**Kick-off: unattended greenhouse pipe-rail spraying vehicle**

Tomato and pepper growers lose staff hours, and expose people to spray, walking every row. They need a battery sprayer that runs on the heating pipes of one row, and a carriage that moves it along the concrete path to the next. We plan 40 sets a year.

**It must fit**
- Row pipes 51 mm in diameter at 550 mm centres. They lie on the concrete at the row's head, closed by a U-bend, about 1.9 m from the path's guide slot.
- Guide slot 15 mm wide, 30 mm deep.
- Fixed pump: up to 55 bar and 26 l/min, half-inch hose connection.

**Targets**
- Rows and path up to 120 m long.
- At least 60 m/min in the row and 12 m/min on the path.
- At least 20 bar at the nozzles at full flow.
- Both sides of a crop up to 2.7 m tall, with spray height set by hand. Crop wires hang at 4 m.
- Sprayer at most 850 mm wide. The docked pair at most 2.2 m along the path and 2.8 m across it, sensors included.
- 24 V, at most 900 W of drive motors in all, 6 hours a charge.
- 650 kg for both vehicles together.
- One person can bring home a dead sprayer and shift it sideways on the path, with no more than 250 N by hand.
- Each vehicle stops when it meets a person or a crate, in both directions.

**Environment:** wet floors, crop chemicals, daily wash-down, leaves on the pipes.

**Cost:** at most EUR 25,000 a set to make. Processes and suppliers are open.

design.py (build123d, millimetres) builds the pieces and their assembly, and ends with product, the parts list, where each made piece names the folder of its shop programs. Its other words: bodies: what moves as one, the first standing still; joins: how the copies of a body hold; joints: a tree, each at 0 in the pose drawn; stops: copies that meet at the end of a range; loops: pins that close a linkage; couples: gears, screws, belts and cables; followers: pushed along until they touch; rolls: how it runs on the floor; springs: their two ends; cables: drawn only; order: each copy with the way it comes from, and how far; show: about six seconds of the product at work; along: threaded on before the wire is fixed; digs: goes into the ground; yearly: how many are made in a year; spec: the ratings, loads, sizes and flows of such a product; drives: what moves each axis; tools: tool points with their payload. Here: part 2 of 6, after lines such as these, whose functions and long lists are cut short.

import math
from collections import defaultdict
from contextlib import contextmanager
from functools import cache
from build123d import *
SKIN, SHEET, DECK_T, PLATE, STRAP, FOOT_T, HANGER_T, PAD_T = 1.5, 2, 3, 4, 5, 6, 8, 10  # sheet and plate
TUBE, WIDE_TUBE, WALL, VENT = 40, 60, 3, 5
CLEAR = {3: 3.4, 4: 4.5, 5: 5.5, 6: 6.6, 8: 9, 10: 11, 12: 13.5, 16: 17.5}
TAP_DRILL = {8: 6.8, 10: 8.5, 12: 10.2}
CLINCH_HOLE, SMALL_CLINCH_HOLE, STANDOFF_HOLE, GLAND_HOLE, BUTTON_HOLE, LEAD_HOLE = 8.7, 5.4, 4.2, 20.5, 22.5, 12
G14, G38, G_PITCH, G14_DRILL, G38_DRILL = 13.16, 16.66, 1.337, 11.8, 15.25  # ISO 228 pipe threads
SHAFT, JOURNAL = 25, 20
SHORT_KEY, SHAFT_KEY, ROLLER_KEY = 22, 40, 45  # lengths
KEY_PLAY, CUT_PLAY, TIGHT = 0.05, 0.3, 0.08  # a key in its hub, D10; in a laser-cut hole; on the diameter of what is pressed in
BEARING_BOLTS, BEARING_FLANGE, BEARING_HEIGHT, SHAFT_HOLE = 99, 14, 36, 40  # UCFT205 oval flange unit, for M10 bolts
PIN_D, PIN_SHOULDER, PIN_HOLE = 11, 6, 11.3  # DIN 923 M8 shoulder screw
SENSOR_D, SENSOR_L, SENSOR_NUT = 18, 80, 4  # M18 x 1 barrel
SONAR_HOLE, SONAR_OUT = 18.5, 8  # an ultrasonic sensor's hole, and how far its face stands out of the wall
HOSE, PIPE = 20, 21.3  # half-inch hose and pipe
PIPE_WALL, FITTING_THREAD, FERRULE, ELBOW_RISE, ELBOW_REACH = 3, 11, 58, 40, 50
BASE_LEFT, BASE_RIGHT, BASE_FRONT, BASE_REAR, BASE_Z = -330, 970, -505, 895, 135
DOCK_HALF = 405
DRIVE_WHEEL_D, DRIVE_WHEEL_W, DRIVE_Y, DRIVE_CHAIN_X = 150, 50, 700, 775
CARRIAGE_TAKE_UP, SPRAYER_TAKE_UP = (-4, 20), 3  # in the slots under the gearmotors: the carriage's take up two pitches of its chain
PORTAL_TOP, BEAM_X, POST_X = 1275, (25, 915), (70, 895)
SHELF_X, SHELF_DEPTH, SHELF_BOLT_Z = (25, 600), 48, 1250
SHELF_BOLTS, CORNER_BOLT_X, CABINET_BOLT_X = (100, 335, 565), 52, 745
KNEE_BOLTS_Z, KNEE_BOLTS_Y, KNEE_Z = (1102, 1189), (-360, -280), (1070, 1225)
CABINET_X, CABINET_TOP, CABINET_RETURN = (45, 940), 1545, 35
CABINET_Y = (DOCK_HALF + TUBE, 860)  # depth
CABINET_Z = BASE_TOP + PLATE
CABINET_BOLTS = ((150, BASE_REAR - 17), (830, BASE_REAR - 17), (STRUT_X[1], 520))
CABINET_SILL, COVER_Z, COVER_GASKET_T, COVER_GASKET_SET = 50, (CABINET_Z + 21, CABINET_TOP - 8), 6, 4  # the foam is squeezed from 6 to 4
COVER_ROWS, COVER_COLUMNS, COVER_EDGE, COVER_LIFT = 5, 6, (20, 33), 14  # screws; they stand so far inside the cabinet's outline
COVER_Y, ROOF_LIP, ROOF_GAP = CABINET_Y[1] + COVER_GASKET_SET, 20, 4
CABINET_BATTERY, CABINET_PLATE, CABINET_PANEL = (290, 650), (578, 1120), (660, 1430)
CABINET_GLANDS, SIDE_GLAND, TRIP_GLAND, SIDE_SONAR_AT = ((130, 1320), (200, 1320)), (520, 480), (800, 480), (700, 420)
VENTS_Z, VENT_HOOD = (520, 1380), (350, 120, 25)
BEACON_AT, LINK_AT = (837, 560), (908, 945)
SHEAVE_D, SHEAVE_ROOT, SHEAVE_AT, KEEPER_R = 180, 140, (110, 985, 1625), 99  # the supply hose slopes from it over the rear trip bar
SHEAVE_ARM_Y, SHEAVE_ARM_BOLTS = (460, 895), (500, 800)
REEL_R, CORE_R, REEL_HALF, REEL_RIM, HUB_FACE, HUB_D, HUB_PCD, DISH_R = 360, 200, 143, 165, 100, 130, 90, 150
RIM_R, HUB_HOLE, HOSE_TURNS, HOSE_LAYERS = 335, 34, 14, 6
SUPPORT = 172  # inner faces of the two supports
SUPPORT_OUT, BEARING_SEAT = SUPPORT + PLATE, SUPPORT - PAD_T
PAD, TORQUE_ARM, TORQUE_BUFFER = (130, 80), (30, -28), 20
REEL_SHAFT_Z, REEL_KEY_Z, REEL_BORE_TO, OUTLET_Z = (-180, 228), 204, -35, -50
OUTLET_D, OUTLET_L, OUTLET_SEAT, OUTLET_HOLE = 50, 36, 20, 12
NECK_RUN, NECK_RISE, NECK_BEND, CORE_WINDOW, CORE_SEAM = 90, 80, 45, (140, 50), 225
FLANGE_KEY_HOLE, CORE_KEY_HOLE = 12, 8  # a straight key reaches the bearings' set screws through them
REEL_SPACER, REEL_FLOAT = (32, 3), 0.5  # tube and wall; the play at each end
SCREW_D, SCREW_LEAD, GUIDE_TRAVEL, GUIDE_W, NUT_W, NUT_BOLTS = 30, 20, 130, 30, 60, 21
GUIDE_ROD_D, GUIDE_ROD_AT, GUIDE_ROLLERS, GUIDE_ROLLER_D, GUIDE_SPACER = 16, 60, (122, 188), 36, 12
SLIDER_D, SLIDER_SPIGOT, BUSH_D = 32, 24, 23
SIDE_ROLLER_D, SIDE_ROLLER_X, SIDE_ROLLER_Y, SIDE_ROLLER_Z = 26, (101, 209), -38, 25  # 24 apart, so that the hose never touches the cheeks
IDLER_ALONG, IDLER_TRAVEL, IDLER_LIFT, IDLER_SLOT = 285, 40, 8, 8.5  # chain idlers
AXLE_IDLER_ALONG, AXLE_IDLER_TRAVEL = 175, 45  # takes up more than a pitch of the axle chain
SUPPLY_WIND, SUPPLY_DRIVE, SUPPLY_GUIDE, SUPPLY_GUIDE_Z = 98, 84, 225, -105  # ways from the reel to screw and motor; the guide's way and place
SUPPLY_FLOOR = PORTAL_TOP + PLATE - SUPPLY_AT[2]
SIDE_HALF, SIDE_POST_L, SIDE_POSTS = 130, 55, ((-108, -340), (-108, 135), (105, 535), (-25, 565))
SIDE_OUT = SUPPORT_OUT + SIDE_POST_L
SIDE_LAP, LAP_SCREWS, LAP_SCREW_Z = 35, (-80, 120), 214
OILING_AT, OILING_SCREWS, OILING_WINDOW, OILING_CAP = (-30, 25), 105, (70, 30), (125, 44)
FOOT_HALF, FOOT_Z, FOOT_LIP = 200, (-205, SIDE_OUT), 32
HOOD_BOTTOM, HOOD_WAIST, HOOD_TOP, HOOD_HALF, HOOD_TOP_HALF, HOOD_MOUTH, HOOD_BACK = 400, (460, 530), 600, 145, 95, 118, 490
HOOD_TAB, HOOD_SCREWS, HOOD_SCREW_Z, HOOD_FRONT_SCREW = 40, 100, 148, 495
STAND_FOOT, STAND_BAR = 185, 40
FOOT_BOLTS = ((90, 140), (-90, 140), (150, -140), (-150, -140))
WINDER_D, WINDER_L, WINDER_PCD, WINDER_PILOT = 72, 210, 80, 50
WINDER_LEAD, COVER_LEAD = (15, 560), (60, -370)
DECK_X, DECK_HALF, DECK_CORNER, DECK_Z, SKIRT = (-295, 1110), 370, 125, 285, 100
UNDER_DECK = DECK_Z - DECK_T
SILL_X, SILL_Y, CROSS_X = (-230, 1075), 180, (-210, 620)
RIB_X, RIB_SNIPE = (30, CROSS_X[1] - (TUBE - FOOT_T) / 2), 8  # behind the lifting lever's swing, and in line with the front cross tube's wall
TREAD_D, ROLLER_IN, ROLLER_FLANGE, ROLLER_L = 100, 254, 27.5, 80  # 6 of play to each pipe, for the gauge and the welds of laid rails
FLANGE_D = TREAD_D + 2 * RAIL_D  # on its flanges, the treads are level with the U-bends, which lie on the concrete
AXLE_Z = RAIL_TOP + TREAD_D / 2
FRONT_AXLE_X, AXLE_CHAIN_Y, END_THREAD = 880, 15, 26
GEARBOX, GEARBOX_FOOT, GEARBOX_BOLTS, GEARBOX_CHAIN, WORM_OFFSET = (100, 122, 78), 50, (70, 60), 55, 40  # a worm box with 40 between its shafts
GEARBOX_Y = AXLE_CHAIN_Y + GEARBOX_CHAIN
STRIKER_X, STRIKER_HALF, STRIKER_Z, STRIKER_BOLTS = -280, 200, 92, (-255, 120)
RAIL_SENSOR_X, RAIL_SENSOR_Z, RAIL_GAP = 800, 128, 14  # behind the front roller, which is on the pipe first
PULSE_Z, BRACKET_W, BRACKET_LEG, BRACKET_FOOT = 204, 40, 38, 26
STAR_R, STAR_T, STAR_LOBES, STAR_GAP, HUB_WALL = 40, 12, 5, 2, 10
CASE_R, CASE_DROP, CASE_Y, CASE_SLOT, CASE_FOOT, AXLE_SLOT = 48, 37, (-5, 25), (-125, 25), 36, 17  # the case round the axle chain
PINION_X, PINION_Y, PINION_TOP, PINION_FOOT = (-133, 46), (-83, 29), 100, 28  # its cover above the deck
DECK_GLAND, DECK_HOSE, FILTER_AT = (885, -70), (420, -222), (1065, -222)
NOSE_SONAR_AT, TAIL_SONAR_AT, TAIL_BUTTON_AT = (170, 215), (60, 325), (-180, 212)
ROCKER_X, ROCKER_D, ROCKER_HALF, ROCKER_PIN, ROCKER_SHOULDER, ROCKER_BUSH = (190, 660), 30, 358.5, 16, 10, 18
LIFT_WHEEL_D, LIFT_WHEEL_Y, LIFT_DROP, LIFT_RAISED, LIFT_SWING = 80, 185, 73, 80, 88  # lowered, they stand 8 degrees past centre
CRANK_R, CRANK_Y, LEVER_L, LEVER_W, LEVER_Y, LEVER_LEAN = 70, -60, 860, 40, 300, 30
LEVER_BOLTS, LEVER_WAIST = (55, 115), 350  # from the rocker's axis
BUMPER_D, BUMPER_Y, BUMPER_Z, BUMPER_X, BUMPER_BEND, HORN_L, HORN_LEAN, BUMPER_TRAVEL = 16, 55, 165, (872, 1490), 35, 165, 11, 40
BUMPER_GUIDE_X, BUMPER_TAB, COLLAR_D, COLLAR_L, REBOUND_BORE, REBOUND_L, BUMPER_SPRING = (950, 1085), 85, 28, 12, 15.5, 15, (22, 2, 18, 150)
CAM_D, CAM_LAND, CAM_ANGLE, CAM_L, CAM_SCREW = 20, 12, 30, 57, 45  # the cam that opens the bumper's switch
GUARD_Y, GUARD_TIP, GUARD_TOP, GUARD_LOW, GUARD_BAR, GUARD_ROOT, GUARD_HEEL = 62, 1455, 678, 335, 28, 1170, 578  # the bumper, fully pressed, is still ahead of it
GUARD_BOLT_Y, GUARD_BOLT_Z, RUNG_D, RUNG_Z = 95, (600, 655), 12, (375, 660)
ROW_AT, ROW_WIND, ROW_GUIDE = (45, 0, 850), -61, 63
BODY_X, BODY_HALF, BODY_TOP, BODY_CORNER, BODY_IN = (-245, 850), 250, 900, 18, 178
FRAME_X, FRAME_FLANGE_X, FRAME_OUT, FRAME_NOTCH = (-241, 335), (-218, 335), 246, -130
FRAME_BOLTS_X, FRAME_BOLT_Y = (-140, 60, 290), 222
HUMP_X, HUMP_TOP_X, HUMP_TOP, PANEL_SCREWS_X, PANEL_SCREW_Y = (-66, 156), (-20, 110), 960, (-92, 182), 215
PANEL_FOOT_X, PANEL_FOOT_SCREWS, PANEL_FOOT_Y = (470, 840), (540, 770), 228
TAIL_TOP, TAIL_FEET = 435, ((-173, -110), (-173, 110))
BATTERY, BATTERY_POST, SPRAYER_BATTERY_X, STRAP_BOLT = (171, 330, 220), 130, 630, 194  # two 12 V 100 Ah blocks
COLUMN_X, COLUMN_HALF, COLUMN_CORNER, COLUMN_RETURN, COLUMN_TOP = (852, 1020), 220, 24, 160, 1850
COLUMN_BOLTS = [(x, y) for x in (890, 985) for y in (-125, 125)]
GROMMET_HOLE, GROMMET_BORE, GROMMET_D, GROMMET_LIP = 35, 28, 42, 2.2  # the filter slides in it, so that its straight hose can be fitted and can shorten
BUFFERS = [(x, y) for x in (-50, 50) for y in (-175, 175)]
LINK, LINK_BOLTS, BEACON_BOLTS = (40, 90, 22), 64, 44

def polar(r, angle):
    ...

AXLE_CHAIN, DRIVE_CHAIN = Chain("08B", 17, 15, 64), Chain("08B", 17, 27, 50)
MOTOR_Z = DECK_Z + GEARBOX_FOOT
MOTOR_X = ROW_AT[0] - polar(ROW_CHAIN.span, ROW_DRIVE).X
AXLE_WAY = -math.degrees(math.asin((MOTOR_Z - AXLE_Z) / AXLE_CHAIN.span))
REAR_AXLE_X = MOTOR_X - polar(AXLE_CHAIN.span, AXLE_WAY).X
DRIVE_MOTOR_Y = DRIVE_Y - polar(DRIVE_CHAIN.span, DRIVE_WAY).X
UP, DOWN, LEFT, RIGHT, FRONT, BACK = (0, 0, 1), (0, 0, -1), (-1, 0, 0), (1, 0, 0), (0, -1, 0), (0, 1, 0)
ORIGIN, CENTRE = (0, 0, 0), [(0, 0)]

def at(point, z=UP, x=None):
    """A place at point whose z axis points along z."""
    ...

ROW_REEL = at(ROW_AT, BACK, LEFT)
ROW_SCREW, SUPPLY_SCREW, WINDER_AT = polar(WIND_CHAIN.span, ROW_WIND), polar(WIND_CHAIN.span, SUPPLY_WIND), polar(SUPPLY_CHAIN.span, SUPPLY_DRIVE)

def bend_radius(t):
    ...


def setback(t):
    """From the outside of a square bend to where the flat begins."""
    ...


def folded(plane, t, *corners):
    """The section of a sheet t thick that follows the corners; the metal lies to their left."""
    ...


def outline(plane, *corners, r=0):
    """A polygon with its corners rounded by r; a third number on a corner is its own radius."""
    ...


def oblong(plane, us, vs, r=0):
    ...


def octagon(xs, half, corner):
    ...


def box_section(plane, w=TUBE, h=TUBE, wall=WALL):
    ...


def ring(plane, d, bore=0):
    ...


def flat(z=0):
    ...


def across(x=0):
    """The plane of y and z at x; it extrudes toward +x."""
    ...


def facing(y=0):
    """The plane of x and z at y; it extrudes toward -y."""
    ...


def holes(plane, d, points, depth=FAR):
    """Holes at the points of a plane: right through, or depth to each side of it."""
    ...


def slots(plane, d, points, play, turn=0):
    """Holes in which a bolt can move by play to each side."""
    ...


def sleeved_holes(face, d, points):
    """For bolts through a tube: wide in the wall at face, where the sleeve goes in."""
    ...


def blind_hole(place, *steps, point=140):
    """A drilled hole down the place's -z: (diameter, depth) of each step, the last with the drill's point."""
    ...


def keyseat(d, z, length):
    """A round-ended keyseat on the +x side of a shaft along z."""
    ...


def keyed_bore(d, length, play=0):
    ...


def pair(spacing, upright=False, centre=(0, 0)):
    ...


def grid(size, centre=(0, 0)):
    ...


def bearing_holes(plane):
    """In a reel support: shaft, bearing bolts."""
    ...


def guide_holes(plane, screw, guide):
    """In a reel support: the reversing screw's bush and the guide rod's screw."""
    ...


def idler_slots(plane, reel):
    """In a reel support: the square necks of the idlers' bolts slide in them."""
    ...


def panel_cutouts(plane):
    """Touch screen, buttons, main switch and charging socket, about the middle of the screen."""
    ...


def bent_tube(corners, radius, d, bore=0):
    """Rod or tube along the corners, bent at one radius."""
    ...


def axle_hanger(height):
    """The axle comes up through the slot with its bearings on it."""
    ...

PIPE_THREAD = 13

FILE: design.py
@cache
def make_knee():
    """Braces the left post against the shelf. Origin: on the post's back, in the shelf's left face."""
    edge, reach, top = setback(PLATE), KNEE_BOLTS_Y[1] + DOCK_HALF + 20, PORTAL_TOP - 8
    with BuildPart() as knee:
        extrude(outline(across(), (edge, KNEE_Z[0]), (30, KNEE_Z[0], 8), (reach, KNEE_Z[1], 15), (reach, top, 8), (edge, top, 4)), -PLATE)
        extrude(folded(flat(KNEE_Z[0]), PLATE, (-PLATE, edge + 1), (-PLATE, 0), (POST_X[0] + WIDE_TUBE / 2 - SHELF_X[0], 0)), KNEE_Z[1] - KNEE_Z[0])
        holes(facing(), CLEAR[10], [(POST_X[0] - SHELF_X[0], z) for z in KNEE_BOLTS_Z], 2 * PLATE)
        holes(across(), CLEAR[8], [(y + DOCK_HALF, SHELF_BOLT_Z) for y in KNEE_BOLTS_Y], 2 * PLATE)
    return knee.part


CABINET_CONTROLS = at((CABINET_X[0], *CABINET_PANEL), LEFT, FRONT)
DRIVE_GEARBOX = (DRIVE_CHAIN_X + GEARBOX_CHAIN, DRIVE_MOTOR_Y)
OPENING_X = (CABINET_X[0] + CABINET_RETURN, CABINET_X[1] - CABINET_RETURN)
OPENING_Z = (CABINET_Z + CABINET_SILL, CABINET_TOP - SKIN - CABINET_SILL)
OPENING_MID = (sum(OPENING_X) / 2, sum(OPENING_Z) / 2)


def spread(half, count):
    """Places evenly spaced about 0."""
    return [half * (2 * k / (count - 1) - 1) for k in range(count)]


SCREWS_X = spread((CABINET_X[1] - CABINET_X[0]) / 2 - COVER_EDGE[0], COVER_COLUMNS)
SCREWS_Z = spread((CABINET_TOP - SKIN - CABINET_Z) / 2 - COVER_EDGE[1], COVER_ROWS)
RETURN_SCREWS = [(OPENING_MID[0] + x, OPENING_MID[1] + z) for x in (SCREWS_X[0], SCREWS_X[-1]) for z in SCREWS_Z]
SILL_SCREWS = [(OPENING_MID[0] + x, OPENING_MID[1] + z) for x in SCREWS_X[1:-1] for z in (SCREWS_Z[0], SCREWS_Z[-1])]
COVER_SCREWS = RETURN_SCREWS + SILL_SCREWS


@cache
def make_cabinet_floor():
    with BuildPart() as floor:
        extrude(oblong(flat(), (CABINET_X[0] - 5, CABINET_X[1] + 5), (CABINET_Y[0], BASE_REAR), 4), PLATE)
        extrude(oblong(flat(), (DRIVE_CHAIN_X - 12, DRIVE_CHAIN_X + 12), (DRIVE_Y - 20, DRIVE_MOTOR_Y + CARRIAGE_TAKE_UP[1] + 40), 5), PLATE, mode=Mode.SUBTRACT)
        holes(flat(), CLEAR[8], [*CABINET_BOLTS, *pair(2 * STRAP_BOLT, False, CABINET_BATTERY)])
        slots(flat(), CLEAR[8], grid(GEARBOX_BOLTS[::-1], (DRIVE_GEARBOX[0], DRIVE_MOTOR_Y + sum(CARRIAGE_TAKE_UP) / 2)), (CARRIAGE_TAKE_UP[1] - CARRIAGE_TAKE_UP[0]) / 2, 90)
    return floor.part


@cache
def make_cabinet_shell():
    (left, right), (front, back) = CABINET_X, CABINET_Y
    with BuildPart() as shell:
        extrude(folded(flat(CABINET_Z), SKIN, (left + CABINET_RETURN, back), (left, back), (left, front), (right, front), (right, back), (right - CABINET_RETURN, back)), CABINET_TOP - SKIN - CABINET_Z)
        wall = facing(front)
        holes(wall, CLEAR[10], [(x, SHELF_BOLT_Z) for x in (*SHELF_BOLTS, CABINET_BOLT_X)], 2 * SKIN)
        holes(wall, CLEAR[8], [(CABINET_PLATE[0] + x, CABINET_PLATE[1] + z) for x, z in BUFFERS], 2 * SKIN)
        holes(wall, GLAND_HOLE, CABINET_GLANDS, 2 * SKIN)
        holes(wall, CLEAR[4], pair(LINK_BOLTS, True, LINK_AT), 2 * SKIN)
        holes(wall, LEAD_HOLE, [LINK_AT], 2 * SKIN)
        holes(across(left), GLAND_HOLE, [SIDE_GLAND], 2 * SKIN)
        holes(across(right), GLAND_HOLE, [TRIP_GLAND], 2 * SKIN)
        holes(across(right), SONAR_HOLE, [SIDE_SONAR_AT], 2 * SKIN)
        holes(facing(back), CLINCH_HOLE, RETURN_SCREWS, 2 * SKIN)
        panel_cutouts(Plane(CABINET_CONTROLS))
    return shell.part


@cache
def make_cabinet_sill():
    """Welded in flush between the returns, on the floor and under the roof, so that the gasket has a seat all round. Origin in its outer edge."""
    half = (OPENING_X[1] - OPENING_X[0]) / 2
    with BuildPart() as sill:
        extrude(oblong(facing(), (-half, half), (0, CABINET_SILL)), SKIN)
        holes(facing(), CLINCH_HOLE, [(x, COVER_EDGE[1]) for x in SCREWS_X[1:-1]])
    return sill.part


@cache
def make_cabinet_roof():
    """Its drip edge laps 12 over the cover."""
    back = COVER_Y + 2 * SKIN + ROOF_GAP
    with BuildPart() as roof:
        extrude(folded(across(CABINET_X[0]), SKIN, (back, -ROOF_LIP), (back, 0), (CABINET_Y[0], 0)), CABINET_X[1] - CABINET_X[0])
        holes(flat(), CLEAR[8], [(SHEAVE_AT[0], y) for y in SHEAVE_ARM_BOLTS])
        holes(flat(), CLEAR[4], pair(BEACON_BOLTS, False, BEACON_AT))
        holes(flat(), LEAD_HOLE, [BEACON_AT])
    return roof.part


@cache
def make_cabinet_cover():
    """The slots let the cabinet's heat out."""
    left, right = CABINET_X[0] - 2 * SKIN, CABINET_X[1] + 2 * SKIN
    with BuildPart() as cover:
        extrude(folded(flat(COVER_Z[0]), SKIN, (right, -20), (right, SKIN), (left, SKIN), (left, -20)), COVER_Z[1] - COVER_Z[0])
        holes(facing(), CLEAR[6], COVER_SCREWS)
        with BuildSketch(facing()):
            with Locations(*[(CABINET_BATTERY[0], z) for z in VENTS_Z]), GridLocations(110, 20, 3, 4):
                SlotOverall(90, 6)
        extrude(amount=-SKIN, mode=Mode.SUBTRACT)
    return cover.part


@cache
def make_cabinet_gasket():
    """Closed-cell foam, stuck on the cover.."""
    edge = setback(SKIN)
    with BuildPart() as frame:
        extrude(oblong(facing(), (CABINET_X[0] + edge, CABINET_X[1] - edge), (COVER_Z[0] + 1, COVER_Z[1] - 1), 5), COVER_GASKET_T)
        extrude(oblong(facing(), OPENING_X, OPENING_Z, 5), COVER_GASKET_T, mode=Mode.SUBTRACT)
        holes(facing(), CLEAR[6], COVER_SCREWS)
    return frame.part


@cache
def make_vent_hood():
    """Open below: it keeps spray and wash water out of the slots. Origin on the cover, in the middle of the slots."""
    (wide, high, deep), edge, top = VENT_HOOD, setback(SKIN), 45
    with BuildPart() as hood:
        extrude(folded(flat(top - high), SKIN, (wide / 2, 0), (wide / 2, deep), (-wide / 2, deep), (-wide / 2, 0)), high - edge)
        extrude(folded(across(), SKIN, (deep, top - edge - 1), (deep, top), (0, top)), wide / 2 - edge, both=True)
    return hood.part


@cache
def make_sheave_arm():
    """Lies on the cabinet's roof."""
    with BuildPart() as arm:
        extrude(box_section(facing(SHEAVE_ARM_Y[1])), SHEAVE_ARM_Y[1] - SHEAVE_ARM_Y[0])
        sleeved_holes(flat(TUBE / 2), 8, [(0, y) for y in SHEAVE_ARM_BOLTS])
    return arm.part


KEEPER = polar(KEEPER_R, 45)


@cache
def make_sheave_cheek():
    """Origin on the sheave's axle."""
    end, low = SHEAVE_ARM_Y[1] - SHEAVE_AT[1], CABINET_TOP + 6 - SHEAVE_AT[2]
    with BuildPart() as cheek:
        extrude(outline(across(), (end - 80, low), (end + 10, low), (20, -20), KEEPER + Vector(22, 0), KEEPER + Vector(0, 22), (-20, 20), (end - 80, low + 28), r=8), DECK_T)
        holes(across(), CLEAR[10], CENTRE)
        holes(across(), CLEAR[8], [KEEPER])
    return cheek.part


# ================================================================ hose reels and guides
FLANGE_PROFILE = [(HUB_HOLE / 2, HUB_FACE), (DISH_R, HUB_FACE), (CORE_R - 3, REEL_HALF), (RIM_R, REEL_HALF), (REEL_R - 5, REEL_RIM - 10), (REEL_R, REEL_RIM)]
HUB_BOLTS = [polar(HUB_PCD / 2, 45 + 90 * k) for k in range(4)]


SET_SCREW_Z = BEARING_SEAT - BEARING_HEIGHT + 5  # of the reel's bearings
DISH_WAY = (Vector(FLANGE_PROFILE[2]) - Vector(FLANGE_PROFILE[1])).normalized()
DISH_OUT = Vector(-DISH_WAY.Y, 0, DISH_WAY.X)
DISH_HOLE = Vector(DISH_R + (SET_SCREW_Z - HUB_FACE - DISH_OUT.Z * SHEET / 2) * DISH_WAY.X / DISH_WAY.Y, 0, SET_SCREW_Z - DISH_OUT.Z * SHEET / 2)


@cache
def make_reel_flange():
    """A spun dish that centres the core and is welded to it; the bearing lies in its recess."""
    with BuildPart() as flange:
        revolve(folded(Plane.XZ, SHEET, *FLANGE_PROFILE), Axis.Z)
        holes(flat(), CLEAR[8], HUB_BOLTS)
        holes(Plane(DISH_HOLE, z_dir=DISH_OUT), FLANGE_KEY_HOLE, CENTRE, 2 * SHEET)
    return flange.part


@cache
def make_reel_core():
    """Rolled from sheet; the hose comes out through the window."""
    with BuildPart() as core:
        extrude(ring(flat(), 2 * CORE_R, 2 * (CORE_R - SKIN)), REEL_HALF, both=True)
        with BuildSketch(Plane(Rot(0, 0, CORE_SEAM - 180) * Plane.XZ.location)):
            with Locations((CORE_R, OUTLET_Z)):
                Rectangle(4 * SKIN, CORE_WINDOW[1])
        revolve(axis=Axis.Z, revolution_arc=math.degrees(CORE_WINDOW[0] / CORE_R), mode=Mode.SUBTRACT)
        holes(across(CORE_R), CORE_KEY_HOLE, pair(2 * SET_SCREW_Z, True), 2 * SKIN)
    return core.part


@cache
def make_reel_hub():
    with BuildPart() as hub:
        extrude(ring(flat(), HUB_D, SHAFT + 0.2), HANGER_T)
        holes(flat(), 8, HUB_BOLTS)
    return hub.part


REEL_SHAFT_PROFILE = [(0, REEL_SHAFT_Z[0]), (SHAFT / 2 - 1, REEL_SHAFT_Z[0]), (SHAFT / 2, REEL_SHAFT_Z[0] + 1), (SHAFT / 2, REEL_SHAFT_Z[1] - 1), (SHAFT / 2 - 1, REEL_SHAFT_Z[1]), (0, REEL_SHAFT_Z[1])]


@cache
def make_reel_shaft():
    """Hollow from the swivel's G3/8 thread to the outlet."""
    with BuildPart() as shaft:
        revolve(outline(Plane.XZ, *REEL_SHAFT_PROFILE), Axis.Z)
        blind_hole(at((0, 0, REEL_SHAFT_Z[0]), DOWN), (G38, PIPE_THREAD), (G38_DRILL, REEL_BORE_TO - REEL_SHAFT_Z[0]))
        holes(across(SHAFT / 2), OUTLET_HOLE, [(0, OUTLET_Z)], SHAFT / 2)
        keyseat(SHAFT, REEL_KEY_Z, SHAFT_KEY)
    return shaft.part


@cache
def make_reel_spacer():
    """Between hub and bearing: two of them centre the reel until the set screws are tightened.."""
    d, wall = REEL_SPACER
    with BuildPart() as spacer:
        extrude(ring(flat(), d, d - 2 * wall), BEARING_SEAT - BEARING_HEIGHT - REEL_FLOAT - HUB_FACE)
    return spacer.part


@cache
def make_outlet_boss():
    with BuildPart() as boss:
        extrude(ring(flat(), OUTLET_D, SHAFT + 0.2), OUTLET_L / 2, both=True)
        blind_hole(at((OUTLET_D / 2, 0, 0), RIGHT), (PIPE + 0.2, OUTLET_D / 2 - OUTLET_SEAT), point=118)
        holes(across(OUTLET_D / 2), OUTLET_HOLE, [(0, 0)], OUTLET_D / 2)
    return boss.part


NECK_PATH = [(0, 0, 0), (NECK_RUN, 0, 0), (NECK_RUN, NECK_RISE, 0)]


@cache
def make_gooseneck():
    with BuildPart() as neck:
        bent_tube(NECK_PATH, NECK_BEND, PIPE, PIPE - 2 * PIPE_WALL)
        holes(facing(NECK_RISE), G38, [(NECK_RUN, 0)], PIPE_THREAD)
    return neck.part


def bearing_pad():
    """Sets the bearing into the flange's dish and gives its bolts a thread."""
    with BuildPart() as pad:
        extrude(oblong(flat(), (-PAD[0] / 2, PAD[0] / 2), (-PAD[1] / 2, PAD[1] / 2), 12), PAD_T)
        holes(flat(), SHAFT_HOLE, [(0, 0)])
        holes(flat(), 10, pair(BEARING_BOLTS))
        holes(flat(), 6, [TORQUE_ARM])
    return pad.part


@cache
def make_supply_bearing_pad():
    return bearing_pad()


@cache
def make_row_bearing_pad():
    return bearing_pad()


NUT_HOLES = [(NUT_BOLTS, NUT_BOLTS), (-NUT_BOLTS, -NUT_BOLTS)]


@cache
def make_guide_cheek():
    """Origin on the reversing screw, x toward the rollers."""
    half, tip = NUT_W / 2 + 2, SIDE_ROLLER_X[1] + 11
    with BuildPart() as cheek:
        extrude(outline(flat(), (-half, -half), (half, -half), (SIDE_ROLLER_X[0], -22), (tip, -22, 6), (tip, 22, 6), (half, half), (-half, half), r=14), DECK_T)
        holes(flat(), SCREW_D + 4, [(0, 0)])
        holes(flat(), CLEAR[6], NUT_HOLES)
        holes(flat(), SLIDER_SPIGOT + 0.2, [(GUIDE_ROD_AT, 0)])
        holes(flat(), CLEAR[8], [(x, 0) for x in GUIDE_ROLLERS])
    return cheek.part


def bush_profile(bore, *outside):
    """Half section of a turned ring from its outside, which runs upward."""
    low, high = outside[0][1], outside[-1][1]
    return [(bore / 2, low), *outside, (bore / 2, high)]


GUIDE_HALF = GUIDE_W / 2
SLIDER_PROFILE = bush_profile(GUIDE_ROD_D + 0.3, (SLIDER_SPIGOT / 2, -GUIDE_HALF - DECK_T), (SLIDER_SPIGOT / 2, -GUIDE_HALF), (SLIDER_D / 2, -GUIDE_HALF),
                              (SLIDER_D / 2, GUIDE_HALF), (SLIDER_SPIGOT / 2, GUIDE_HALF), (SLIDER_SPIGOT / 2, GUIDE_HALF + DECK_T))
SIDE_ROLLER_L = SIDE_ROLLER_X[1] - SIDE_ROLLER_X[0]
SIDE_ROLLERS = pair(2 * SIDE_ROLLER_Z, True, (SIDE_ROLLER_Y, 0))
GUIDE_ROLLER_PROFILE, SIDE_ROLLER_PROFILE = (bush_profile(GUIDE_SPACER + 0.25, (d / 2 - 1, 0.3 - half), (d / 2, 1.3 - half), (d / 2, half - 1.3), (d / 2 - 1, half - 0.3))
                                             for d, half in ((GUIDE_ROLLER_D, GUIDE_HALF), (SIDE_ROLLER_D, SIDE_ROLLER_L / 2)))


@cache
def make_guide_slider():
    with BuildPart() as slider:
        revolve(outline(Plane.XZ, *SLIDER_PROFILE), Axis.Z)
    return slider.part


@cache
def make_guide_roller():
    with BuildPart() as roller:
        revolve(outline(Plane.XZ, *GUIDE_ROLLER_PROFILE), Axis.Z)
    return roller.part


@cache
def make_side_roller():
    """Stands square to the reel's axis, and steers the hose."""
    with BuildPart() as roller:
        revolve(outline(Plane.XZ, *SIDE_ROLLER_PROFILE), Axis.Z)
    return roller.part


@cache
def make_side_roller_plate():
    """A T: its stem lies between the guide's cheeks, its head takes one end of both side rollers."""
    front, back, wide = SIDE_ROLLER_Y - 11, SIDE_ROLLER_Y + 11, SIDE_ROLLER_Z + 11
    with BuildPart() as plate:
        extrude(outline(across(), (front, -wide, 8), (back, -wide, 8), (back, -GUIDE_HALF), (18, -GUIDE_HALF), (18, GUIDE_HALF), (back, GUIDE_HALF), (back, wide, 8), (front, wide, 8)), DECK_T)
        holes(across(), CLEAR[8], SIDE_ROLLERS)
    return plate.part


@cache
def make_guide_rod():
    with BuildPart() as rod:
        extrude(ring(flat(), GUIDE_ROD_D), SUPPORT, both=True)
        for end in (UP, DOWN):
            blind_hole(at(Vector(end) * SUPPORT, end), (8, 16), (TAP_DRILL[8], 22))
    return rod.part


# ---------------------------------------------------------------- frame of the supply reel: x forward, y up, z to the left, origin on the reel's axis
HOOD = [(HOOD_MOUTH, HOOD_BOTTOM), (HOOD_HALF, HOOD_WAIST[0]), (HOOD_HALF, HOOD_WAIST[1]), (HOOD_TOP_HALF, HOOD_TOP), (-HOOD_TOP_HALF, HOOD_TOP), (-HOOD_HALF, HOOD_WAIST[1]), (-HOOD_HALF, HOOD_BACK)]
HOOD_IN = HOOD_TOP - SKIN


def foot_plane(x):
    """The plane of z and y at x; it extrudes toward -x."""
    return Plane((x, 0, 0), x_dir=UP, z_dir=LEFT)


@cache
def make_reel_foot():
    low = SUPPLY_FLOOR - PLATE
    with BuildPart() as foot:
        extrude(folded(flat(FOOT_Z[0]), PLATE, (-FOOT_HALF, low + FOOT_LIP), (-FOOT_HALF, low), (FOOT_HALF, low), (FOOT_HALF, low + FOOT_LIP)), FOOT_Z[1] - FOOT_Z[0])
        extrude(oblong(facing(low), (-150, 150), (-95, 95), 25), -PLATE, mode=Mode.SUBTRACT)
        holes(facing(), CLEAR[10], FOOT_BOLTS)
    return foot.part


@cache
def make_reel_side():
    """A channel that holds the reel's drive bearing and guards its chains."""
    edge = setback(PLATE)
    half, low, high, tab, back = SIDE_HALF - edge, SUPPLY_FLOOR + edge, HOOD_IN - edge, 70, HOOD_HALF - PLATE
    with BuildPart() as side:
        extrude(outline(flat(SUPPORT), (-half, low), (half, low), (half, HOOD_BOTTOM - 2), (HOOD_MOUTH - 8, HOOD_BOTTOM - 2, 3), (half + 16, HOOD_WAIST[0], 10), (half + 16, HOOD_WAIST[1], 10), (tab + 21, high, 4),
                        (-tab - 21, high, 4), (edge - back, HOOD_WAIST[1] + 8), (edge - back, HOOD_BOTTOM + 2), (-half, HOOD_BOTTOM + 2)), PLATE)
        extrude(folded(facing(HOOD_WAIST[1]), PLATE, (-back, SIDE_OUT), (-back, SUPPORT), (edge + 1 - back, SUPPORT)), HOOD_WAIST[1] - HOOD_BOTTOM - 2)  # shuts the chains in under the hood's back
        extrude(folded(facing(HOOD_BOTTOM - 2), PLATE, (-SIDE_HALF, SIDE_OUT), (-SIDE_HALF, SUPPORT), (SIDE_HALF, SUPPORT), (SIDE_HALF, SIDE_OUT - 3)), HOOD_BOTTOM - 2 - low)
        extrude(folded(foot_plane(0), PLATE, (SUPPORT - 52, SUPPLY_FLOOR), (SUPPORT_OUT, SUPPLY_FLOOR), (SUPPORT_OUT, low + 1)), half, both=True)
        extrude(folded(foot_plane(0), PLATE, (SUPPORT_OUT, high - 1), (SUPPORT_OUT, HOOD_IN), (SUPPORT - HOOD_TAB, HOOD_IN)), tab, both=True)
        web = flat(SUPPORT)
        bearing_holes(web)
        guide_holes(web, SUPPLY_SCREW, SUPPLY_GUIDE)
        idler_slots(web, "supply")
        holes(web, WINDER_PILOT + 0.3, [WINDER_AT], 2 * PLATE)
        holes(web, CLEAR[6], WINDER_BOLTS, 2 * PLATE)
        holes(web, CLEAR[6], SIDE_POSTS, 2 * PLATE)
        holes(web, GLAND_HOLE, [WINDER_LEAD], 2 * PLATE)
        holes(facing(SUPPLY_FLOOR), CLEAR[10], FOOT_BOLTS[:2], 2 * PLATE)
        holes(facing(HOOD_IN), CLINCH_HOLE, pair(HOOD_SCREWS, False, (0, HOOD_SCREW_Z)), 2 * PLATE)
        holes(across(SIDE_HALF), CLINCH_HOLE, [(y, LAP_SCREW_Z) for y in LAP_SCREWS], 2 * PLATE)
    return side.part


WINDER_BOLTS = [WINDER_AT + polar(WINDER_PCD / 2, SUPPLY_DRIVE + 90 * k) for k in range(4)]


@cache
def make_reel_stand():
    """An A-frame under the swivel bearing; it goes on up to the hood."""
    edge, bar = setback(PLATE), STAND_BAR
    low, high, front, tab = SUPPLY_FLOOR + edge, HOOD_IN - edge, HOOD_HALF - SKIN - edge, 70
    with BuildPart() as stand:
        extrude(outline(flat(-SUPPORT), (-STAND_FOOT, low), (STAND_FOOT, low), (STAND_FOOT, low + 30, 10), (72, 50, 15), (bar / 2 + 5, 80, 30), (bar / 2 + 5, HOOD_BOTTOM + 25, 20),
                        (front, HOOD_WAIST[0], 4), (front, HOOD_WAIST[1], 4), (tab + 15, high, 4), (-tab - 15, high, 4), (-front, HOOD_WAIST[1], 10),
                        (-front, HOOD_BOTTOM + 15, 10), (-bar / 2 - 5, HOOD_BOTTOM + 15, 20), (-bar / 2 - 5, 80, 30), (-72, 50, 15), (-STAND_FOOT, low + 30, 10)), -PLATE)
        extrude(outline(flat(-SUPPORT), (bar - STAND_FOOT + 4, low + 30), (STAND_FOOT - bar - 4, low + 30), (52, -60), (-52, -60), r=12), -PLATE, mode=Mode.SUBTRACT)
        extrude(folded(foot_plane(0), PLATE, (-SUPPORT_OUT, low + 1), (-SUPPORT_OUT, SUPPLY_FLOOR), (52 - SUPPORT, SUPPLY_FLOOR)), STAND_FOOT, both=True)
        extrude(folded(foot_plane(0), PLATE, (HOOD_TAB - SUPPORT, HOOD_IN), (-SUPPORT_OUT, HOOD_IN), (-SUPPORT_OUT, high - 1)), tab, both=True)
        extrude(folded(facing(HOOD_FRONT_SCREW), PLATE, (front - 1, -SUPPORT_OUT), (front + edge, -SUPPORT_OUT), (front + edge, HOOD_TAB - SUPPORT)), 22, both=True)
        web = flat(-SUPPORT)
        bearing_holes(web)
        guide_holes(web, SUPPLY_SCREW, SUPPLY_GUIDE)
        holes(web, CLEAR[6], [TORQUE_ARM], 2 * PLATE)
        holes(facing(SUPPLY_FLOOR), CLEAR[10], FOOT_BOLTS[2:], 2 * PLATE)
        holes(facing(HOOD_IN), CLINCH_HOLE, pair(HOOD_SCREWS, False, (0, -HOOD_SCREW_Z)), 2 * PLATE)
        holes(across(HOOD_HALF), CLINCH_HOLE, [(HOOD_FRONT_SCREW, -HOOD_SCREW_Z)], 2 * PLATE)
    return stand.part


@cache
def make_side_cover():
    """Its front edge laps round the reel side."""
    front, top = SIDE_HALF - bend_radius(SHEET), HOOD_BOTTOM - 2
    with BuildPart() as cover:
        extrude(outline(flat(), (-SIDE_HALF, SUPPLY_FLOOR), (front, SUPPLY_FLOOR, 0), (front, HOOD_BOTTOM + 20), *HOOD[1:-1], (-HOOD_HALF, HOOD_BOTTOM), (-SIDE_HALF, HOOD_BOTTOM - 15), r=3), SHEET)
        extrude(folded(facing(top), SHEET, (front - 1, 0), (SIDE_HALF, 0), (SIDE_HALF, -SIDE_LAP)), top - SUPPLY_FLOOR)
        holes(flat(), CLEAR[6], SIDE_POSTS)
        holes(flat(), GLAND_HOLE, [COVER_LEAD])
        holes(flat(), CLINCH_HOLE, pair(OILING_SCREWS, True, OILING_AT))
        slots(flat(), OILING_WINDOW[1], [OILING_AT], (OILING_WINDOW[0] - OILING_WINDOW[1]) / 2, 90)
        holes(across(SIDE_HALF), CLEAR[6], [(y, LAP_SCREW_Z - SIDE_OUT) for y in LAP_SCREWS], 2 * SHEET)
    return cover.part


@cache
def make_oiling_cap():
    """Over the window through which the reel's chains are oiled."""
    with BuildPart() as cap:
        with BuildSketch():
            SlotOverall(*OILING_CAP, 90)
        extrude(amount=SKIN)
        holes(flat(), CLEAR[6], pair(OILING_SCREWS, True))
    return cap.part

@cache
def make_hood():
    """Covers the reel's motor and reversing screw; the hose guide reaches out at its back."""
    with BuildPart() as hood:
        extrude(folded(flat(FOOT_Z[0]), SKIN, *HOOD), SIDE_OUT - FOOT_Z[0])
        holes(facing(HOOD_TOP), CLEAR[6], grid((HOOD_SCREWS, 2 * HOOD_SCREW_Z)), 2 * SKIN)
        holes(across(HOOD_HALF), CLEAR[6], [(HOOD_FRONT_SCREW, -HOOD_SCREW_Z)], 2 * SKIN)
    return hood.part


@cache
def make_hood_end():
    with BuildPart() as end:
        extrude(outline(flat(), *HOOD[:-1], (-HOOD_HALF, HOOD_WAIST[0]), (-HOOD_MOUTH, HOOD_BOTTOM), r=3), -SKIN)
    return end.part


# ================================================================ sprayer chassis
def lever_edge(lean, side):
    """Where an edge of the lifting lever passes the top of the deck."""
    lean = math.radians(lean)
    return ROCKER_X[0] + (DECK_Z - AXLE_Z) * math.tan(lean) + side * LEVER_W / 2 / math.cos(lean)


def inset(corners, by):
    """The corners of a convex outline, anticlockwise, moved in."""
    points = [Vector(c) for c in corners]
    ins = [Vector(a.Y - b.Y, b.X - a.X).normalized() for a, b in zip(points, points[1:] + points[:1])]
    return [p + (a + b) * (by / (1 + a.dot(b))) for p, a, b in zip(points, ins[-1:] + ins, ins)]


DECK_BOLTS = [*COLUMN_BOLTS, *pair(2 * STRAP_BOLT, False, (SPRAYER_BATTERY_X, 0)),
              *[(x, s * FRAME_BOLT_Y) for x in FRAME_BOLTS_X for s in (-1, 1)], *pair(2 * STRIKER_BOLTS[1], True, (STRIKER_BOLTS[0], 0))]
PANEL_FEET = [(x, s * PANEL_FOOT_Y) for x in PANEL_FOOT_SCREWS for s in (-1, 1)]
CASE = [(REAR_AXLE_X - CASE_R, UNDER_DECK), (REAR_AXLE_X - CASE_R, AXLE_Z - CASE_DROP), (REAR_AXLE_X + 32, AXLE_Z - CASE_DROP), (MOTOR_X + CASE_SLOT[1], UNDER_DECK)]
CASE_MID = sum(CASE_Y) / 2
PINION_SCREWS = [(MOTOR_X + x, PINION_Y[0] - PINION_FOOT / 2) for x in (PINION_X[0] + 25, PINION_X[1] - 60)]
CASE_SCREWS = [(CASE[0][0] - CASE_FOOT + 12, CASE_MID), (CASE[-1][0] + CASE_FOOT - 12, CASE_MID)]


@cache
def make_deck():
    """An eight-sided tray, upside down: its flanges are the skirt."""
    edge, relief = setback(DECK_T), 1
    top = inset(octagon(DECK_X, DECK_HALF, DECK_CORNER), edge)
    with BuildPart() as deck:
        extrude(outline(flat(), *top), -DECK_T)
        for a, b in zip(top, top[1:] + top[:1]):
            along = (b - a).normalized()
            extrude(folded(Plane(b - along * relief, x_dir=along.cross(Vector(UP)), z_dir=-along), DECK_T, (edge, -SKIRT), (edge, 0), (-1, 0)), (b - a).length - 2 * relief)
        extrude(oblong(flat(), [MOTOR_X + x for x in CASE_SLOT], (AXLE_CHAIN_Y - 11, AXLE_CHAIN_Y + 11), 4), -DECK_T, mode=Mode.SUBTRACT)
        extrude(oblong(flat(), (lever_edge(-LEVER_LEAN, -1), lever_edge(LIFT_SWING - LEVER_LEAN, 1)), (LEVER_Y - 4, LEVER_Y + HANGER_T + 4), 2), -DECK_T, mode=Mode.SUBTRACT)
        extrude(oblong(flat(), (DECK_HOSE[0] - 30, DECK_HOSE[0] + 45), (DECK_HOSE[1] - 15, DECK_HOSE[1] + 13), 12), -DECK_T, mode=Mode.SUBTRACT)
        holes(flat(), CLEAR[8], DECK_BOLTS)
        slots(flat(), CLEAR[8], grid(GEARBOX_BOLTS, (MOTOR_X, GEARBOX_Y)), SPRAYER_TAKE_UP)
        slots(flat(), CLEAR[6], PINION_SCREWS, SPRAYER_TAKE_UP)
        holes(flat(), CLINCH_HOLE, CASE_SCREWS)
        holes(flat(), CLEAR[6], [*PANEL_FEET, *TAIL_FEET])
        holes(flat(), GLAND_HOLE, [DECK_GLAND])
        holes(flat(), GROMMET_HOLE, [FILTER_AT])
        holes(across(DECK_X[1]), SONAR_HOLE, [(NOSE_SONAR_AT[0], NOSE_SONAR_AT[1] - DECK_Z)], 2 * DECK_T)
    return deck.part


@cache
def make_sill():
    with BuildPart() as sill:
        extrude(box_section(across()), SILL_X[1] - SILL_X[0])
    return sill.part


@cache
def make_cross_tube():
    with BuildPart() as tube:
        extrude(box_section(facing()), SILL_Y - TUBE / 2, both=True)
        holes(flat(-TUBE / 2), VENT, [(0, 0)], 2 * WALL)
    return tube.part


@cache
def make_deck_rib():
    """Carries the skirt, and with it the lifting wheels' pivots, from a sill."""
    sill, skirt = SILL_Y + TUBE / 2, DECK_HALF - DECK_T
    with BuildPart() as rib:
        extrude(outline(across(), (sill, 0), (sill, -TUBE), (skirt, -TUBE), (skirt, -RIB_SNIPE), (skirt - RIB_SNIPE, 0)), FOOT_T / 2, both=True)
    return rib.part


@cache
def make_axle_hanger():
    return axle_hanger(UNDER_DECK - 14 - AXLE_Z)


ROLLER_OUT = ROLLER_IN + ROLLER_L
AXLE_END, ROLLER_KEY_Y = ROLLER_OUT, ROLLER_IN + 3 + ROLLER_KEY / 2  # the keyseat lies under the tread, and ends short of the end screw's thread
AXLE_HALF_PROFILE = [(SHAFT / 2, ROLLER_IN - 0.5), (SHAFT / 2 - 0.5, ROLLER_IN), (JOURNAL / 2, ROLLER_IN), (JOURNAL / 2, AXLE_END - 1), (JOURNAL / 2 - 1, AXLE_END), (0, AXLE_END)]


@cache
def make_roller_axle():
    with BuildPart() as axle:
        revolve(outline(Plane.XZ, *[(r, -z) for r, z in AXLE_HALF_PROFILE[::-1]], *AXLE_HALF_PROFILE), Axis.Z)
        for end in (UP, DOWN):
            blind_hole(at(Vector(end) * AXLE_END, end), (10, END_THREAD), (TAP_DRILL[10], END_THREAD + 7))
            keyseat(JOURNAL, end[2] * ROLLER_KEY_Y, ROLLER_KEY)
        keyseat(SHAFT, AXLE_CHAIN_Y - 10, SHAFT_KEY)
    return axle.part


ROLLER_PROFILE = bush_profile(JOURNAL, (FLANGE_D / 2 - 3, 0), (FLANGE_D / 2, 3), (FLANGE_D / 2, ROLLER_FLANGE - 8), (FLANGE_D / 2 - 15, ROLLER_FLANGE),
                              (TREAD_D / 2, ROLLER_FLANGE), (TREAD_D / 2, ROLLER_L - 3), (TREAD_D / 2 - 3, ROLLER_L))


@cache
def make_rail_roller():
    """The tread runs on the pipe; the flange, outside it, on the concrete."""
    with BuildPart() as roller:
        revolve(outline(Plane.XZ, *ROLLER_PROFILE), Axis.Z)
        keyed_bore(JOURNAL, ROLLER_L)
    return roller.part


@cache
def make_pulse_star():
    """Its lobes pass the pulse sensor, one for each 63 mm of travel."""
    root = SHAFT / 2 + HUB_WALL
    with BuildPart() as star:
        with BuildSketch():
            Circle(STAR_R)
            with PolarLocations(0, STAR_LOBES, 180):
                add(outline(flat(), (root, -6, 2), (STAR_R + 5, -20), (STAR_R + 5, 20), (root, 6, 2)), mode=Mode.SUBTRACT)
        extrude(amount=STAR_T / 2, both=True)
        keyed_bore(SHAFT, STAR_T, CUT_PLAY)
        holes(across(-root), 6, CENTRE, HUB_WALL + 1)
    return star.part


def axle_idler(pressed=0):
    """The x and z of the roller on the axle chain's upper run."""
    place = AXLE_CHAIN.idler(1, pressed, AXLE_IDLER_ALONG).rotate(Axis.Z, AXLE_WAY)
    return Vector(MOTOR_X - place.X, MOTOR_Z + place.Y)


@cache
def make_case_cheek():
    """A side of the case round the axle chain."""
    low, push = AXLE_Z - CASE_DROP - 1, axle_idler(1) - axle_idler()
    with BuildPart() as cheek:
        extrude(outline(facing(), CASE[0], (*CASE[1], 3), (*CASE[2], 3), CASE[3]), SHEET)
        extrude(outline(facing(), (REAR_AXLE_X - AXLE_SLOT, low), (REAR_AXLE_X + AXLE_SLOT, low), (REAR_AXLE_X + AXLE_SLOT, AXLE_Z + AXLE_SLOT, AXLE_SLOT - 1),
                        (REAR_AXLE_X - AXLE_SLOT, AXLE_Z + AXLE_SLOT, AXLE_SLOT - 1)), SHEET, mode=Mode.SUBTRACT)
        slots(facing(), IDLER_SLOT, [axle_idler(AXLE_IDLER_TRAVEL / 2)], AXLE_IDLER_TRAVEL / 2, math.degrees(math.atan2(push.Y, push.X)))
    return cheek.part


@cache
def make_case_strip():
    """Closes the case, and comes off from below."""
    edge, half = setback(SHEET), (CASE_Y[1] - CASE_Y[0]) / 2
    (back, _), (_, low), (heel, _), (front, _) = CASE
    foot, floor, tab = UNDER_DECK - SHEET, low - edge, half + edge
    with BuildPart() as strip:
        extrude(folded(facing(), SHEET, (back - CASE_FOOT, foot), (back - edge, foot), (back - edge, floor), (heel + SHEET, floor), (front + edge, foot), (front + CASE_FOOT, foot)), half, both=True)
        extrude(folded(across(REAR_AXLE_X), SHEET, (-tab, AXLE_Z - AXLE_SLOT), (-tab, floor), (tab, floor), (tab, AXLE_Z - AXLE_SLOT)), AXLE_SLOT + 4, both=True)
        holes(flat(UNDER_DECK), CLEAR[6], [(x, 0) for x, _ in CASE_SCREWS], 2 * SHEET)
    return strip.part


@cache
def make_pinion_cover():
    """Over the axle chain where it rises above the deck."""
    edge, (back, front), (near, far) = setback(SKIN), [MOTOR_X + x for x in PINION_X], PINION_Y
    with BuildPart() as cover:
        extrude(folded(across(back + edge), SKIN, (far, 1), (far, PINION_TOP), (near, PINION_TOP), (near, SKIN), (near - PINION_FOOT, SKIN)), front - back - 2 * edge)
        extrude(folded(facing(far - edge), SKIN, (front, 9), (front, PINION_TOP), (back, PINION_TOP), (back, 1)), far - near - 2 * edge)
        extrude(outline(facing(far), (MOTOR_X - 14, 0), (MOTOR_X + 14, 0), (MOTOR_X + 14, GEARBOX_FOOT + 14, 12), (MOTOR_X - 14, GEARBOX_FOOT + 14, 12)), SKIN, mode=Mode.SUBTRACT)
        holes(flat(), CLINCH_HOLE, PINION_SCREWS, 2 * SKIN)
    return cover.part


@cache
def make_striker():
    """Meets the dock's end stop and is seen by the dock sensor."""
    with BuildPart() as striker:
        extrude(folded(facing(), STRAP, (44, 0), (0, 0), (0, STRIKER_Z - UNDER_DECK)), STRIKER_HALF, both=True)
        holes(flat(), CLEAR[8], pair(2 * STRIKER_BOLTS[1], True, (STRIKER_BOLTS[0] - STRIKER_X, 0)))
    return striker.part


def sensor_bracket(z, *ys):
    """A Z that hangs from the deck, with a hole at each of ys; the origin lies on top of its foot, at the height z."""
    top = UNDER_DECK - PLATE - z
    with BuildPart() as bracket:
        extrude(folded(across(), PLATE, (-BRACKET_LEG - BRACKET_FOOT, top), (-BRACKET_LEG, top), (-BRACKET_LEG, -PLATE), (ys[-1] + 20, -PLATE)), BRACKET_W / 2, both=True)
        holes(flat(), SENSOR_D, [(0, y) for y in ys])
    return bracket.part


@cache
def make_rail_sensor_bracket():
    return sensor_bracket(RAIL_SENSOR_Z, 0)


@cache
def make_pulse_bracket():
    """Also holds the bumper's switch."""
    return sensor_bracket(PULSE_Z, 0, BUMPER_Y - AXLE_CHAIN_Y)


# ---------------------------------------------------------------- lifting wheels: x along the sprayer, y along the rocker
@cache
def make_pivot_plate():
    top = UNDER_DECK - 15 - AXLE_Z
    with BuildPart() as plate:
        extrude(outline(facing(), (-40, top, 6), (-22, -22, 18), (22, -22, 18), (40, top, 6)), FOOT_T)
        holes(facing(), ROCKER_BUSH, [(0, 0)])
    return plate.part


@cache
def make_rocker():
    with BuildPart() as rocker:
        extrude(ring(facing(), ROCKER_D), ROCKER_HALF, both=True)
        for end in (FRONT, BACK):
            blind_hole(at(Vector(end) * ROCKER_HALF, end), (12, 22), (TAP_DRILL[12], 30))
    return rocker.part


@cache
def make_lift_cheek():
    with BuildPart() as cheek:
        extrude(outline(across(), (-28, 10, 4), (-15, -LIFT_DROP - 15, 12), (15, -LIFT_DROP - 15, 12), (28, 10, 4)), STRAP)
        holes(across(), 10.5, [(0, -LIFT_DROP)])
    return cheek.part


@cache
def make_lift_crank():
    with BuildPart() as crank:
        extrude(outline(facing(), (-27, -25, 22), (27, -25, 22), (13, CRANK_R + 13, 11), (-13, CRANK_R + 13, 11)), -HANGER_T)
        holes(facing(), ROCKER_D + 0.3, [(0, 0)])
        holes(facing(), 8, [(0, CRANK_R)])
    return crank.part


@cache
def make_lift_tie():
    """It pushes the front rocker; the flange keeps it from buckling."""
    span, half = ROCKER_X[1] - ROCKER_X[0], 17
    with BuildPart() as tie:
        extrude(oblong(facing(), (-half, span + half), (-half, half), 15), STRAP)
        extrude(folded(across(25), STRAP, (0, half - 1), (0, half + setback(STRAP)), (-35, half + setback(STRAP))), span - 50)
        holes(facing(), PIN_HOLE, [(0, 0), (span, 0)])
    return tie.part


GRIP_W, GRIP_L = 28, 110


@cache
def make_lever_stub():
    """Welded on the rocker; it ends below the deck."""
    half, top = LEVER_W / 2, LEVER_BOLTS[1] + 18
    with BuildPart() as stub:
        extrude(outline(facing(), (-28, -27, 24), (28, -27, 24), (28, 40, 30), (half, top, 10), (-half, top, 10), (-28, 40, 30)), HANGER_T)
        holes(facing(), ROCKER_D + 0.3, CENTRE)
        holes(facing(), CLEAR[10], [(0, z) for z in LEVER_BOLTS])
    return stub.part


@cache
def make_lift_lever():
    """Goes down through the deck's slot and is screwed to the stub."""
    half, tip, low = LEVER_W / 2, GRIP_W / 2, LEVER_BOLTS[0] - 20
    with BuildPart() as lever:
        extrude(outline(facing(), (-half, low, 10), (half, low, 10), (half, LEVER_WAIST), (tip, LEVER_L - GRIP_L), (tip, LEVER_L, 4), (-tip, LEVER_L, 4), (-tip, LEVER_L - GRIP_L), (-half, LEVER_WAIST)), -HANGER_T)
        holes(facing(), 10, [(0, z) for z in LEVER_BOLTS])
    return lever.part


# ---------------------------------------------------------------- nose bumper and plant guard
SILL_BOTTOM = UNDER_DECK - TUBE
COLLAR_X = BUMPER_GUIDE_X[1] - PLATE - REBOUND_L - COLLAR_L


@cache
def make_bumper_guide():
    """The chassis's front cross member; the bumper slides in its two tabs."""
    (back, front), low, edge = BUMPER_GUIDE_X, BUMPER_Z - 22 - SILL_BOTTOM, setback(PLATE)
    with BuildPart() as guide:
        extrude(oblong(flat(), (back + edge, front - edge), (-SILL_Y - 10, SILL_Y + 10), 4), -PLATE)
        extrude(folded(facing(), PLATE, (front, low), (front, 0), (back, 0), (back, low)), BUMPER_TAB, both=True)
        holes(across(), BUMPER_D + 0.5, pair(2 * BUMPER_Y, False, (0, BUMPER_Z - SILL_BOTTOM)))
        holes(flat(), 26, [p for p in COLUMN_BOLTS if p[0] > back])
    return guide.part


BUMPER_PATH = [(BUMPER_X[0], -BUMPER_Y, 0), (BUMPER_X[1], -BUMPER_Y, 0), (BUMPER_X[1], BUMPER_Y, 0), (BUMPER_X[0], BUMPER_Y, 0)]


@cache
def make_bumper():
    with BuildPart() as bumper:
        bent_tube(BUMPER_PATH, BUMPER_BEND, BUMPER_D)
    return bumper.part


@cache
def make_bumper_horn():
    with BuildPart() as horn:
        extrude(ring(flat(), BUMPER_D), HORN_L)
    return horn.part


CAM_PROFILE = bush_profile(BUMPER_D + 0.1, (CAM_D / 2 - 0.5, 0), (CAM_D / 2, 0.5), (CAM_D / 2, CAM_LAND), (COLLAR_D / 2, CAM_LAND + (COLLAR_D - CAM_D) / 2 / math.tan(math.radians(CAM_ANGLE))),
                           (COLLAR_D / 2, CAM_L - 1), (COLLAR_D / 2 - 1, CAM_L))


@cache
def make_bumper_cam():
    """On the end of one rod: its cone forces the switch open in the first 6 mm, its barrel keeps it so.."""
    with BuildPart() as cam:
        revolve(outline(Plane.XZ, *CAM_PROFILE), Axis.Z)
        holes(across(COLLAR_D / 2), 6, [(0, CAM_SCREW)], COLLAR_D / 2)
    return cam.part


@cache
def make_bumper_spring():
    outer, wire = BUMPER_SPRING[:2]
    with BuildPart() as spring:
        extrude(ring(flat(), outer, outer - 2 * wire), COLLAR_X - BUMPER_GUIDE_X[0] - PLATE)
    return spring.part


RUNG_X = GUARD_TIP - GUARD_BAR / 2


@cache
def make_guard_wing_left():
    """Keeps the crop off the boom. Origin on the column's front, in the wing's inner face."""
    edge, bar, tip, root = setback(FOOT_T), GUARD_BAR, GUARD_TIP - COLUMN_X[1], GUARD_ROOT - COLUMN_X[1]
    with BuildPart() as wing:
        extrude(outline(facing(), (edge, GUARD_TOP), (edge, GUARD_HEEL), (30, GUARD_HEEL, 6), (50, GUARD_TOP - bar, 15), (root, GUARD_TOP - bar, 8),
                        (tip - 10, GUARD_LOW, 6), (tip, GUARD_LOW, 4), (tip, GUARD_TOP, 10)), -FOOT_T)
        extrude(outline(facing(), (root + 32, GUARD_TOP - bar), (tip - bar, GUARD_LOW + 54), (tip - bar, GUARD_TOP - bar), r=5), -FOOT_T, mode=Mode.SUBTRACT)
        extrude(folded(flat(GUARD_HEEL), FOOT_T, (0, GUARD_BOLT_Y + 16 - GUARD_Y), (0, 0), (edge + 1, 0)), GUARD_TOP - GUARD_HEEL)
        holes(across(), CLEAR[8], [(GUARD_BOLT_Y - GUARD_Y, z) for z in GUARD_BOLT_Z], 2 * FOOT_T)
        holes(facing(), RUNG_D + 0.3, [(RUNG_X - COLUMN_X[1], z) for z in RUNG_Z], 2 * FOOT_T)
    return wing.part


@cache
def make_guard_wing_right():
    with BuildPart() as wing:
        mirror(make_guard_wing_left(), Plane.XZ)
    return wing.part


@cache
def make_guard_rung():
    with BuildPart() as rung:
        extrude(ring(facing(), RUNG_D), GUARD_Y + FOOT_T, both=True)
    return rung.part


# ================================================================ sprayer body: far pieces lie at +y, near ones are mirrored
FRAME_TOP = BODY_TOP - SKIN
FRAME_WINDOWS = (((-120, 95), (345, 560)), ((130, 295), (410, 560)), ((-200, 20), (600, 770)), ((70, 295), (600, 770)))


def hump(low, top):
    return [(HUMP_X[1] - 8, low), (HUMP_X[1] - 8, BODY_TOP), (HUMP_TOP_X[1], top, 5), (HUMP_TOP_X[0], top, 5), (HUMP_X[0] + 8, BODY_TOP), (HUMP_X[0] + 8, low)]


def reel_frame(far):
    """A channel beside the row reel. The far one rises round the big sprocket, and leaves room for the stop button at the tail."""
    edge = setback(PLATE)
    low, high = DECK_Z + edge, FRAME_TOP - edge
    with BuildPart() as frame:
        extrude(outline(facing(SUPPORT), (FRAME_X[0], low, 4), (FRAME_X[1], low), (FRAME_X[1], high), *(hump(high, HUMP_TOP - SKIN - 1) if far else []), (FRAME_X[0], high, 4)), -PLATE)
        extrude(folded(across(FRAME_FLANGE_X[0]), PLATE, (SUPPORT, low + 1), (SUPPORT, DECK_Z), (FRAME_OUT, DECK_Z)), FRAME_FLANGE_X[1] - FRAME_FLANGE_X[0])
        for x0, x1 in ((FRAME_NOTCH if far else FRAME_FLANGE_X[0], HUMP_X[0]), (HUMP_X[1], FRAME_FLANGE_X[1])):
            extrude(folded(across(x0), PLATE, (FRAME_OUT, FRAME_TOP), (SUPPORT, FRAME_TOP), (SUPPORT, high - 1)), x1 - x0)
        if far:  # shuts the chains in at the front
            extrude(folded(flat(low + 10), PLATE, (FRAME_X[1] - 1, SUPPORT), (FRAME_X[1] + edge, SUPPORT), (FRAME_X[1] + edge, FRAME_OUT)), high - low - 20)
        for window in () if far else FRAME_WINDOWS:
            extrude(oblong(facing(SUPPORT), *window, 25), -PLATE, mode=Mode.SUBTRACT)
        web = Plane(ROW_REEL * Pos(0, 0, SUPPORT))
        bearing_holes(web)
        guide_holes(web, ROW_SCREW, ROW_GUIDE)
        if far:
            holes(facing(SUPPORT), 50, [(MOTOR_X, MOTOR_Z)], 2 * PLATE)
            idler_slots(web, "row")
        else:
            holes(web, CLEAR[6], [TORQUE_ARM], 2 * PLATE)
        holes(flat(DECK_Z), CLEAR[8], [(x, FRAME_BOLT_Y) for x in FRAME_BOLTS_X], 2 * PLATE)
        holes(flat(FRAME_TOP), CLINCH_HOLE, [(x, PANEL_SCREW_Y) for x in PANEL_SCREWS_X], 2 * PLATE)
    return frame.part


@cache
def make_far_frame():
    return reel_frame(True)


@cache
def make_near_frame():
    with BuildPart() as frame:
        mirror(reel_frame(False), Plane.XZ)
    return frame.part
